**Hand-over after the visit to the nursery and library supplier**

They want a book trolley for kindergartens and children's libraries: a low, open bin on wheels. Picture books stand in it with their covers forward, so a kneeling child of two to six can choose by the picture, take a book and drop it back. Their present crates show only spines. They expect to sell 300 a year.

**Use**
- Books run from 150 mm board books through A5 (210 mm tall) to large ones, 230 wide by 300 tall. It holds at least 40 books 10 mm thick, with room to flick through them, and 25 kg in all. Large books stand two abreast.
- Each size needs a place where a thin book, slumped as far as it can go, still shows above the edge in front of it: 10 mm for board books, 40 mm for the others.
- Children push it in any direction, by whatever edge they reach, over lino and short carpet.
- A 25 kg child may lean with full weight (250 N) on any top edge, with the trolley full or empty. It must not tip or break.
- Staff lift it over door sills: 13 kg empty at most.

**Where it parks**
- In the bay under the window seat, with its books in: 650 wide, 480 deep, 430 high, all clear. The wheels must fit too.

**Safety and care**
- Top and outer edges of the body are rounded to at least 2 mm.
- No fixings show on the outside.
- It is used in heated rooms and wiped daily with a damp cloth.

**Money and maker**
- Works cost is €110 at most.
- The maker is a small joinery with a CNC router. There is no money for moulds or press tools, and bench time is their dearest item.

---

**What the books ask for**

The awkward book is the smallest. A thin 150 mm board book slides its foot forward until the panel in front stops it, and its top falls back against the panel behind. The wider the pocket, the lower the top ends up. So the width of a pocket is a question of visibility as much as capacity.

I want two stacks abreast, which takes 460 mm for the large books. A clear length of 520 mm leaves room for hands. Forty books in four pockets make eight stacks of five, or 50 mm of paper each. A pocket 79 mm clear leaves 29 mm for flicking. In it the board book slumps to √(150² − 79²) = 127 mm above the floor of the bin. With the front panel 112 mm above that floor, 15 mm of cover still shows.

Three pockets in the same depth would save a divider, but each would be 110 mm wide. The board book would then sink to 102 mm, below the front edge. Five pockets of 79 mm make the trolley 519 mm deep over the wheels, and the bay has 480. Squeezed to 71 mm they just fit, but the extra divider weighs 1.6 kg, and the taller back and longer sides and bottom take the total past 13 kg. Four it is.

Each panel stands 35 mm higher than the one before. The edges in front of the four pockets are 112, 147, 182 and 217 mm above the floor, and the back is 252 mm. A slumped A5 book shows 45 mm in the second pocket, and a 300 mm book shows 69 mm in the last.

I also consider stepping the floors up with the panels, so that one size of book would show equally in every row. The floor is 83 mm above the ground, so a 300 mm book reaches 383 mm. Three floor steps of 35 mm take it to 488 mm, and the bay is 430. The bay would allow about 15 mm a step, a small gain for three more pieces and their bench time. One flat bottom serves all four pockets.

**Board and thickness**

Faced chipboard is the cheap sheet, but every exposed edge needs a lipping before it can be rounded, and that is bench time. Beech multiplex can be rounded and lacquered as it comes off the router, so the cost target favours it despite the dearer sheet. All eight panels are the same 15 mm board.

The joints and the lift settle the thickness. An 8 mm dowel in a 15 mm edge leaves 3.5 mm of wood on each side; 12 mm board would leave 2. A caster screw goes 11 mm into the bottom and leaves 4 mm over its tip; 12 mm board would leave 1. At the other end, the panels hold 12.7 litres of wood. At 820 kg/m³ that is 10.4 kg, and about 11 kg with casters. Going to 18 mm adds some 2 kg and uses up the whole 13 kg. I declare 11.5 kg, to allow for a heavy sheet.

**Joints that do not show**

Screws through the sides would be quick, but their heads would show. Stopped grooves hide the joint, but the cutter leaves round ends that someone must square. Blind dowels suit the router and a boring jig. Bought 8 × 30 mm fluted beech dowels sit 11 mm deep in the faces, with 4 mm of wood behind them. The edge holes are 22 mm deep, which leaves 3 mm for glue.

Each cross panel has two dowels at each end, spaced on a 32 mm grid. The bottom has three at each end, and each divider has two in its foot: 32 in all. If a child's 250 N at one end of a divider went only to the two dowels there, each would carry 125 N over 49 mm², or 2.6 N/mm². The glue and the bottom share that.

The sides cover the ends of everything else. Their top edge rises from 140 to 288 mm over 400 mm, about 20 degrees, which follows the steps and lies about 12 mm above each panel at its centre line. The front and back sit 4.5 mm inside the sides' edges, and the sides reach 5 mm below the bottom. The 3 mm rounding therefore runs out before it meets a joint.

**Keeping it on its wheels**

Pushing from any edge and parking in a bay call for four swivel casters. A fixed pair would make a child steer. I buy hooded twin-wheel casters with 50 mm wheels, 68 mm high, rated at 40 kg.

The hard case is an empty trolley with a child on the rear peak of a side. The wheels trail 16 mm behind the pivot, so they may stand 16 mm further in than the pivots. I want the pivots right out at the corners. The plate is only 38 mm square, and its screws sit 10 mm from the bottom's edges, which are glued to the other panels. That puts the pivots 24 mm in from those edges.

The bottom also runs 10 mm under the front and back panels, in a rebate. The rear wheels, swung inward, then touch the ground 150.5 mm behind the middle. The trolley weighs 108 N, with its centre of mass 24 mm behind the middle, so the righting moment is 108 × 127 = 13.7 N·m. The peak lies 45.5 mm outside the wheels, and it takes 300 N to tip. If the bottom stopped at the panels' inner faces, the figure would be 227 N, short of the 250. The rebate earns its cut, and its 5 mm lip hides the bottom's edge.

The hoods pass 10 mm below the sides and the screw heads, so each caster turns a full circle.

**Making and putting together**

At 300 a year all eight panels are routed from sheet; casters, dowels and screws are bought. Sides are bored on the inner face only. The cross panels share one length, so all joints close together, and their ends are bored in a jig. One cutter of 3 mm radius rounds the exposed edges. Panels get two coats of clear water-based lacquer before assembly, with glue faces and holes masked.

1. Glue six dowels into the bottom, and set the three dividers on them.
2. Glue the front and back onto the bottom's edges.
3. Glue the dowels into one side and push it on, then do the other. The dowels in the bottom already hold the dividers in place; the front and back are lined up by hand.
4. Check the diagonals and clamp.
5. Turn the body over and fix each caster with four 4 × 13 mm screws, swinging its body aside to reach them.

**Check against the brief**

- Books: met. There are eight stacks, 79 mm deep, and two large books fit abreast.
- Covers showing: met, with 15 mm for board books, 45 mm for A5 and 69 mm for large ones, each in its own row; the brief asks for 10, 40 and 40 mm. A5 in the third pocket may show only 13 mm, and a board book behind the first row can vanish. Small books belong in front.
- Bay: met. With the wheels at their worst it is 564 wide and 425 deep, and 383 high with books, in a bay of 650 × 480 × 430 mm. The body is 550 × 400 × 349 mm, so casters can stick out 13 mm at front and rear.
- 25 kg of books: met. I allow 30 kg. With all of it over one caster, plus rather more than half the empty trolley, that caster carries about 37 kg of its 40. The bottom alone, bent between the casters with 300 N in the middle, sees (300 × 472/4)/(381 × 15²/6) = 2.5 N/mm², where beech multiplex bears 30 or more.
- Leaning child, tipping: met for weight straight down, at 300 N at the worst place, but missed for a level pull, as told below. A light sheet of 680 kg/m³ would only just hold 250 N, so the order for the board must ask for at least 700 kg/m³. The empty trolley then weighs 93 N and holds 93 × 126.5/45.5 = 258 N.
- Leaning child, strength: not met by the casters, and to be tested. With the wheels swung inward, a child on a rear corner puts 25 × 346/301 = 29 kg on the caster there, and a full trolley on an uneven floor adds about 20 kg. That makes some 50 kg, which is over the 40 kg rolling rating and as much as I expect the caster to take at rest. Before release it must give way to one rated above 50 kg, whose plate, height, trail and hood then go through the tipping and bay sums again.
- Mass: met, at 11.5 kg of the 13 allowed.
- Edges: met, at 3 mm for the 2 mm asked.
- Fixings: met; none show on the outside.
- Any direction: met, with four free swivels. How easily a full trolley rolls on carpet is to be tested, and so is whether the hard polyamide wheels mark lino; if they do, the new casters need soft treads.
- Damp cloth: to be tested on the lacquered edges.
- Cost: not costed. Before release, sheet, router and bench time, lacquer and bought parts must be added up against the €110. One board thickness, no lipping, one flat bottom and bought fittings serve it.

Two weaknesses remain. There is no brake, so the trolley can roll away from a leaning child. And if its wheels are blocked, a level pull at the top of the back tips it when empty at about 13.7 N·m / 0.335 m = 41 N. A low, light bin on a short wheelbase gives me little to trade there, but neither weakness can stay. The trolley goes out only with a wall catch that holds the back panel by its top edge while children browse, so that it can neither roll away nor tip. I have still to work out the pull the catch must hold, its fixing to the wall, and a release that staff can open and children can't. Off the catch the trolley can still tip, and that stays open. Before release I must work out how far a longer wheelbase, within the bay, raises the 41 N, and ask the buyer whether children may push it only with an adult beside them. If that is the answer, the instructions must say so. The model still has the 40 kg casters and doesn't yet include the wall catch.

design.py (build123d, millimetres) builds the pieces and their assembly, and ends with product, the parts list, where each made piece names the folder of its shop programs. Its other words: bodies: what moves as one, the first standing still; joins: how the copies of a body hold; joints: a tree, each at 0 in the pose drawn; loose: taken away before the rest moves; rolls: how it runs on the floor; order: each copy with the way it comes from, and how far; show: about six seconds of the product at work; along: threaded on before the wire is fixed; prop: only held or worked on; carries: the load of its use; yearly: how many are made in a year; spec: the ratings, loads, sizes and flows of such a product.

FILE: design.py
"""Picture-book trolley: a stepped bin of dowelled beech multiplex on four twin-wheel casters."""
from math import cos, radians, sin, tan

from build123d import *


# Body
WIDTH, DEPTH, HEIGHT = 550, 400, 350
PLY = 15                                # beech multiplex, within 0.5
SIDE_FRONT, SIDE_REAR = 140, 288        # heights of a side
EDGE_R, CORNER_R = 3, 4
POCKET = 79                             # clear, front to back
FRONT_H, STEP = 127, 35                 # each cross panel is one step higher than the last
REVEAL = 5                              # the sides reach this far below the other panels
REBATE = 10                             # the bottom runs this far under front and back
FRONT, LOW, MIDDLE, HIGH, BACK = ROWS = range(5)
DIVIDERS = ROWS[LOW:BACK]
LEFT, RIGHT = 1, -1
PITCH = POCKET + PLY
SPAN = WIDTH - 2 * PLY
BOTTOM_D = BACK * PITCH - PLY + 2 * REBATE      # one flat bottom for all pockets

# Glued dowel joints on the 32 mm grid of a dowel borer
GRID = 32
DOWEL_HOLE, DOWEL_PLAY, DOWEL_L, DOWEL_CHAMFER = 8, 0.1, 30, 1
FACE_DEPTH, EDGE_DEPTH = 11, 22         # a dowel seats in the face hole; the edge hole has room for glue
FIRST_DOWEL = 42                        # above the underside
FOOT_DOWELS = (-5 * GRID, 5 * GRID)     # along a divider's lower edge
BOTTOM_DOWELS = (-3 * GRID, 0, 3 * GRID)        # along each end of the bottom

# Bought caster; its retaining ring, wheel snaps and hollows are left out
CASTER_H, TRAIL = 68, 16
HEADING = -55                           # the way the wheels trail, from +x
WHEEL_D, WHEEL_W, WHEEL_GAP, WHEEL_R = 50, 10, 20, 3
HOOD_D, HOOD_W, HOOD_WALL, HOOD_R = 56, 30, 2, 1
HOOD_SKIRT = 4                          # the hood ends this far below the axle
BOSS_D, BOSS_TOP = 18, 62
AXLE_D, AXLE_L, PIN_D, PIN_L, COLLAR_D, RUN_PLAY = 6, 35, 8, 26, 14, 0.2
PLATE, PLATE_T, PLATE_R, PLATE_PITCH, PLATE_HOLE = 38, 2, 4, 28, 4.5        # 38 x 38 caster plate
SCREW_D, SCREW_L, SCREW_PITCH, HEAD_D, HEAD_H = 4, 13, 1.8, 8, 3
PILOT_D, PILOT_DEPTH = 2.8, 12
SCREW_INSET = 10                        # from the bottom's glued edges: a wide stance against tipping

# Books on display: width, height, thickness. They stand on the bottom
RED_BOOK, BLUE_BOOK, SMALL_BOOK = (225, 300, 10), (210, 280, 10), (170, 225, 6)
RED_X, BLUE_X, SMALL_X = -88, -70, 140
LEAN = 8
BOARD = 2                               # cover boards stand this far past the pages

FLOOR_Z = CASTER_H + PLY
CASTER_INSET = SCREW_INSET + PLATE_PITCH / 2
CASTERS = [(i * (SPAN / 2 - CASTER_INSET), j * (BOTTOM_D / 2 - CASTER_INSET)) for j in (-1, 1) for i in (-1, 1)]
PLATE_HOLES = [(i * PLATE_PITCH / 2, j * PLATE_PITCH / 2) for j in (-1, 1) for i in (-1, 1)]
PILOTS = [(x + u, y + v) for x, y in CASTERS for u, v in PLATE_HOLES]
ON_EDGE = (Align.CENTER, Align.MIN)
UP, DOWN = (Align.CENTER, Align.CENTER, Align.MIN), (Align.CENTER, Align.CENTER, Align.MAX)


def row_y(row):
    return (row - MIDDLE) * PITCH


def row_height(row):
    return FRONT_H + row * STEP


def row_dowels(row):
    """Heights of a cross panel's two dowels above the underside."""
    return FIRST_DOWEL, FIRST_DOWEL + (2 + row) * GRID


SIDE_DOWELS = [(row_y(row), z) for row in ROWS for z in row_dowels(row)] + [(y, PLY / 2) for y in BOTTOM_DOWELS]
FLOOR_DOWELS = [(x, row_y(row)) for row in DIVIDERS for x in FOOT_DOWELS]


def side_outline(hand):
    """Corners of a side seen on its inner face; hand is LEFT or RIGHT."""
    rear = hand * DEPTH / 2
    return [(-rear, 0), (rear, 0), (rear, SIDE_REAR), (-rear, SIDE_FRONT)][::hand]


def side_holes(hand):
    return [(hand * y, REVEAL + z) for y, z in SIDE_DOWELS]


def end_holes(heights):
    """Mouths of the dowel holes in both ends of a panel; z points out of the wood."""
    return [Plane((i * SPAN / 2, y, PLY / 2), z_dir=(i, 0, 0)) for i in (-1, 1) for y in heights]


def divider_holes(row):
    foot = [Plane((x, 0, PLY / 2), z_dir=(0, -1, 0)) for x in FOOT_DOWELS]
    return end_holes([z - PLY for z in row_dowels(row)]) + foot


def floor_holes():
    """Mouths of the dividers' dowel holes in the bottom, which lies underside up."""
    return [Plane((x, -y, 0), z_dir=(0, 0, -1)) for x, y in FLOOR_DOWELS]


def make_side(hand):
    with BuildPart() as side:
        with BuildSketch() as outline:
            Polygon(*side_outline(hand), align=None)
            fillet(outline.vertices(), CORNER_R)
        extrude(amount=PLY)
        faces = side.faces().sort_by(Axis.Z)
        fillet(faces[0].edges() + faces[-1].edges(), EDGE_R)
        with Locations(Plane.XY.offset(PLY)), Locations(*side_holes(hand)):
            Hole(DOWEL_HOLE / 2, FACE_DEPTH)
    return side.part


def make_wall(row):
    """Front or back panel, inner face up. Its rebate sits on the bottom, and the lip hides the bottom's edge."""
    with BuildPart() as wall:
        with BuildSketch():
            Rectangle(SPAN, row_height(row), align=ON_EDGE)
        extrude(amount=PLY)
        lower, upper = wall.edges().filter_by(Axis.X).group_by(Axis.Y)
        fillet([*upper, lower.sort_by(Axis.Z)[0]], EDGE_R)
        with BuildSketch(Plane.XY.offset(PLY)):
            Rectangle(SPAN, PLY, align=ON_EDGE)
        extrude(amount=-REBATE, mode=Mode.SUBTRACT)
        with Locations(*end_holes(row_dowels(row))):
            Hole(DOWEL_HOLE / 2, EDGE_DEPTH)
    return wall.part


def make_divider(row):
    """Its square lower edge is dowelled and glued to the bottom."""
    with BuildPart() as divider:
        with BuildSketch():
            Rectangle(SPAN, row_height(row) - PLY, align=ON_EDGE)
        extrude(amount=PLY)
        fillet(divider.edges().filter_by(Axis.X).group_by(Axis.Y)[-1], EDGE_R)
        with Locations(*divider_holes(row)):
            Hole(DOWEL_HOLE / 2, EDGE_DEPTH)
    return divider.part


def make_bottom():
    """Underside up."""
    with BuildPart() as bottom:
        with BuildSketch():
            Rectangle(SPAN, BOTTOM_D)
        extrude(amount=PLY)
        with Locations(Plane.XY.offset(PLY)), Locations(*PILOTS):
            Hole(PILOT_D / 2, PILOT_DEPTH)
        with Locations(*floor_holes()):
            Hole(DOWEL_HOLE / 2, FACE_DEPTH)
        with Locations(*end_holes(BOTTOM_DOWELS)):
            Hole(DOWEL_HOLE / 2, EDGE_DEPTH)
    return bottom.part


def make_dowel():
    """The origin lies in the joint, and +z points into the panel whose face is bored."""
    with BuildPart() as dowel:
        with BuildSketch(Plane.XY.offset(FACE_DEPTH)):
            Circle((DOWEL_HOLE - DOWEL_PLAY) / 2)       # flutes left off
        extrude(amount=-DOWEL_L)
        chamfer(dowel.edges().filter_by(GeomType.CIRCLE), DOWEL_CHAMFER)
    return dowel.part


def make_caster_plate():
    """The caster's fixed part: plate, collar and pivot pin."""
    with BuildPart() as plate:
        with BuildSketch():
            RectangleRounded(PLATE, PLATE, PLATE_R)
            with Locations(*PLATE_HOLES):
                Circle(PLATE_HOLE / 2, mode=Mode.SUBTRACT)
        extrude(amount=-PLATE_T)
        Cylinder(COLLAR_D / 2, CASTER_H - BOSS_TOP, align=DOWN)
        Cylinder((PIN_D - RUN_PLAY) / 2, PIN_L, align=DOWN)
    return plate.part


def make_caster_body():
    """Hood, web, pivot boss and axle, about the middle of the axle."""
    with BuildPart() as body:
        with BuildSketch(Plane.XZ):
            Circle(HOOD_D / 2)
            split(bisect_by=Plane.XZ.offset(HOOD_SKIRT), keep=Keep.BOTTOM)
        extrude(amount=HOOD_W / 2, both=True)
        fillet(body.edges().filter_by(GeomType.CIRCLE), HOOD_R)
        with BuildSketch(Plane.XZ):
            Circle(HOOD_D / 2 - HOOD_WALL)
        extrude(amount=HOOD_W / 2, both=True, mode=Mode.SUBTRACT)
        with BuildSketch(Plane.XZ):
            Circle(HOOD_D / 2 - HOOD_WALL)
            split(bisect_by=Plane.XZ, keep=Keep.BOTTOM)
            Circle(WHEEL_D / 2 - WHEEL_R)
        extrude(amount=WHEEL_GAP / 2 - RUN_PLAY, both=True)
        Cylinder((AXLE_D - RUN_PLAY) / 2, AXLE_L, rotation=(90, 0, 0))
        with Locations((-TRAIL, 0, BOSS_TOP - WHEEL_D / 2)):
            Cylinder(BOSS_D / 2, BOSS_TOP - WHEEL_D / 2, align=DOWN)
            Hole(PIN_D / 2, PIN_L)
    return body.part


def make_caster_wheel():
    """Its outer face is closed."""
    with BuildPart() as wheel:
        with BuildSketch(Plane.XY.offset(WHEEL_GAP / 2)):
            Circle(WHEEL_D / 2)
        extrude(amount=WHEEL_W)
        fillet(wheel.edges().sort_by(Axis.Z)[-1], WHEEL_R)
        Cylinder(AXLE_D / 2, AXLE_L + 2 * RUN_PLAY, mode=Mode.SUBTRACT)
    return wheel.part


def make_screw():
    """Pan-head chipboard screw; the cross recess is left off"""
    with BuildPart() as screw:
        Cylinder(HEAD_D / 2, HEAD_H, align=UP)
        fillet(screw.edges().sort_by(Axis.Z)[-1], HEAD_H / 2)
        Cylinder(SCREW_D / 2, SCREW_L, align=DOWN)
        chamfer(screw.edges().sort_by(Axis.Z)[0], SCREW_D / 3)
    return screw.part


def make_book(width, height, thickness):
    """The origin is the middle of the back cover's lower edge; the spine is on the left."""
    with BuildPart() as book:
        Box(width, thickness, height, align=(Align.CENTER, Align.MAX, Align.MIN))
        fillet(book.edges().filter_by(Axis.Z).group_by(Axis.X)[0], BOARD)
        with BuildSketch(Plane.XZ.offset(BOARD)):
            with Locations((BOARD, height / 2)):
                Rectangle(width, height)
                Rectangle(width, height - 2 * BOARD, mode=Mode.SUBTRACT)
        extrude(amount=thickness - 2 * BOARD, mode=Mode.SUBTRACT)
    return book.part


def upright(row, lift=0):
    """Place of a cross panel whose upper face, as built, looks forward."""
    return Pos(0, row_y(row) + PLY / 2, CASTER_H + lift) * Rot(90, 0, 0)


def leaning(row, x, behind=0):
    """Place of a book that leans on the rounded top edge of a panel, or on a book of that thickness behind it."""
    a = radians(LEAN)
    rise = row_height(row) - PLY - EDGE_R
    foot = row_y(row) - PLY / 2 + EDGE_R - (EDGE_R + behind) / cos(a) - rise * tan(a)
    return Pos(x, foot, FLOOR_Z) * Rot(-LEAN, 0, 0)


BOOKS = {"Red": leaning(BACK, RED_X), "Blue": leaning(BACK, BLUE_X, RED_BOOK[2]), "Small": leaning(HIGH, SMALL_X)}


if __name__ == "__main__":
    dowel, screw = make_dowel(), make_screw()
    plate, body, wheel = make_caster_plate(), make_caster_body(), make_caster_wheel()
    side_place = Pos(-WIDTH / 2, 0, CASTER_H - REVEAL) * Location(Plane.YZ)
    half_turn, flip = Rot(0, 0, 180), Rot(180, 0, 0)
    side_dowels = [Pos(i * SPAN / 2, y, CASTER_H + z) * Rot(0, i * 90, 0) for i in (-1, 1) for y, z in SIDE_DOWELS]
    floor_dowels = [Pos(x, y, FLOOR_Z) * flip for x, y in FLOOR_DOWELS]
    axles = [Pos(x, y, WHEEL_D / 2) * Rot(0, 0, HEADING) * Pos(TRAIL, 0, 0) for x, y in CASTERS]
    assembly = Compound(children=[
        Pos(0, 0, FLOOR_Z) * flip * make_bottom(),  # Bottom-1
        side_place * make_side(LEFT),  # Left side-1
        half_turn * side_place * make_side(RIGHT),  # Right side-1
        half_turn * upright(BACK) * make_wall(FRONT),  # Front panel-1
        upright(LOW, PLY) * make_divider(LOW),  # Low divider-1
        upright(MIDDLE, PLY) * make_divider(MIDDLE),  # Middle divider-1
        upright(HIGH, PLY) * make_divider(HIGH),  # High divider-1
        upright(BACK) * make_wall(BACK),  # Back panel-1
        *[place * dowel for place in side_dowels + floor_dowels],  # Dowel
        *[Pos(x, y, CASTER_H) * plate for x, y in CASTERS],  # Caster plate
        *[place * body for place in axles],  # Caster body
        *[place * Rot(turn, 0, 0) * wheel for place in axles for turn in (90, -90)],  # Caster wheel
        *[Pos(x, y, CASTER_H - PLATE_T) * flip * screw for x, y in PILOTS],  # Screw
        BOOKS["Red"] * make_book(*RED_BOOK),  # Red book-1
        BOOKS["Blue"] * make_book(*BLUE_BOOK),  # Blue book-1
        BOOKS["Small"] * make_book(*SMALL_BOOK),  # Small book-1
    ])

CROSS_PANELS = ["Front panel", "Low divider", "Middle divider", "High divider", "Back panel"]
PANELS = ["Bottom", "Left side", "Right side", *CROSS_PANELS]
CASTER = f"hooded twin-wheel swivel caster {WHEEL_D} mm, {CASTER_H} high, plate {PLATE} x {PLATE}, holes {PLATE_PITCH} x {PLATE_PITCH}, 40 kg"
CORNERS = range(1, len(CASTERS) + 1)
WHEELS = range(1, 2 * len(CASTERS) + 1)
ALONG = [cos(radians(HEADING)), sin(radians(HEADING)), 0]
ACROSS = [-ALONG[1], ALONG[0], 0]
BOOK_UP = [0, sin(radians(LEAN)), cos(radians(LEAN))]

# Each dowel joins the panel whose face is bored to the panel whose edge is bored.
ON_SIDE = [name for name in CROSS_PANELS for _ in row_dowels(FRONT)] + ["Bottom"] * len(BOTTOM_DOWELS)
DOWELLED = [(side, name) for side in ("Left side", "Right side") for name in ON_SIDE]
DOWELLED += [("Bottom", CROSS_PANELS[row]) for row in DIVIDERS for _ in FOOT_DOWELS]


def axle_at(corner):
    x, y = CASTERS[corner - 1]
    return [x + TRAIL * ALONG[0], y + TRAIL * ALONG[1], WHEEL_D / 2]


def put(copies, way, travel=DOWEL_L):
    return {"put": copies, "from": way, "travel": travel}


def dowels_in(panel):
    return [f"Dowel-{n}" for n, (face, _) in enumerate(DOWELLED, 1) if face == panel]


def put_dowelled(panel, way):
    """Seat the dowels in the panel's inner face, then push it on from that way."""
    group = f"dowelled {panel.lower()}"
    return [{"group": group, "steps": [{"put": [f"{panel}-1"]}, put(dowels_in(panel), [-v for v in way])]}, put([f"@{group}"], way)]


def swivels(angle):
    return {f"swivel {n}": angle for n in CORNERS}


product = {
    "name": "Picture-book trolley",
    "yearly": 300,
    "pieces": {
        **{name: {"folder": name.lower().replace(" ", "_"), "material": "plywood", "finish": "lacquered beech"} for name in PANELS},
        "Dowel": {"bought": f"fluted beech dowel {DOWEL_HOLE} x {DOWEL_L}", "material": "beech", "finish": "beech"},
        "Caster plate": {"bought": CASTER, "material": "steel DC01", "finish": "zinc steel"},
        "Caster body": {"bought": CASTER, "material": "PA6", "finish": "black plastic"},
        "Caster wheel": {"bought": CASTER, "material": "PA6", "finish": "black plastic"},
        "Screw": {"bought": f"pan-head chipboard screw {SCREW_D} x {SCREW_L}", "material": "cold-heading steel C10C", "finish": "zinc steel",
                  "threads": [{"male": True, "d": SCREW_D, "pitch": -SCREW_PITCH, "from": [0, 0, 0], "to": [0, 0, -SCREW_L]}]},
        "Red book": {"bought": "large picture book", "prop": True, "material": "card", "finish": "#d80f24 paint"},
        "Blue book": {"bought": "picture book", "prop": True, "material": "card", "finish": "#b4c8e6 paint"},
        "Small book": {"bought": "song book", "prop": True, "material": "card", "finish": "#eee4ea paint"},
    },
    "bodies": {
        "bin": ["Bottom-1"],
        **{f"caster {n}": [f"Caster body-{n}"] for n in CORNERS},
        **{f"wheel {n}": [f"Caster wheel-{n}"] for n in WHEELS},
        **{f"{name} book": [f"{name} book-1"] for name in BOOKS},
    },
    "joins": [
        *[[f"Dowel-{n}", f"{panel}-1", "glue"] for n, pair in enumerate(DOWELLED, 1) for panel in pair],
        *[[f"{face}-1", f"{edge}-1", "glue"] for face, edge in dict.fromkeys(DOWELLED)],
        *[[f"{wall}-1", "Bottom-1", "glue"] for wall in ("Front panel", "Back panel")],
    ],
    "joints": [
        *[{"name": f"swivel {n}", "type": "hinge", "on": "bin", "moves": f"caster {n}",
           "at": [*CASTERS[n - 1], BOSS_TOP], "axis": [0, 0, 1]} for n in CORNERS],
        *[{"name": f"wheel {n}", "type": "hinge", "on": f"caster {(n + 1) // 2}", "moves": f"wheel {n}",
           "at": axle_at((n + 1) // 2), "axis": ACROSS} for n in WHEELS],
        *[{"name": f"take {name.lower()} book", "type": "slide", "on": "bin", "moves": f"{name} book", "loose": True,
           "at": list(place.position), "axis": BOOK_UP, "range": [0, SIDE_REAR]} for name, place in BOOKS.items()],
    ],
    "rolls": {"along": ALONG, "wheels": [[f"wheel {n}", f"Caster wheel-{n}"] for n in WHEELS]},
    "order": [
        {"put": ["Bottom-1"]},
        put(dowels_in("Bottom"), [0, 0, 1]),
        put([f"{CROSS_PANELS[row]}-1" for row in DIVIDERS], [0, 0, 1]),
        put(["Front panel-1"], [0, -1, 0]),
        put(["Back panel-1"], [0, 1, 0]),
        *put_dowelled("Left side", [-1, 0, 0]),
        *put_dowelled("Right side", [1, 0, 0]),
        # Each caster comes whole, and its body is swivelled aside to reach each screw
        *[put([f"Caster plate-{n}", f"Caster body-{n}", f"Caster wheel-{2 * n - 1}", f"Caster wheel-{2 * n}"], [0, 0, -1]) for n in CORNERS],
        put([f"Screw-{n}" for n in range(1, len(PILOTS) + 1)], [0, 0, -1]),
        *[put([f"{name} book-1"], BOOK_UP, SIDE_REAR) for name in BOOKS],
    ],
    "show": [
        {"move": {"roll": -250}, "seconds": 1.5},
        {"move": {"take small book": 260}, "seconds": 1},
        {"move": {"take small book": 0}, "seconds": 1},
        {"move": swivels(180), "seconds": 1},
        {"move": {"roll": 0}, "seconds": 1.5},
    ],
    "carries": [{"on": ["Bottom-1"], "newtons": 300}],       # 30 kg of books
    "spec": {
        "size": [WIDTH, DEPTH, HEIGHT],
        "grams": 11500,
        "loads": [{"on": f"{CROSS_PANELS[row]}-1", "newtons": 300, "way": [0, 0, -1],      # a child's weight on a top edge
                   "at": [0, row_y(row), CASTER_H + row_height(row)]} for row in (FRONT, MIDDLE, BACK)],
    },
}
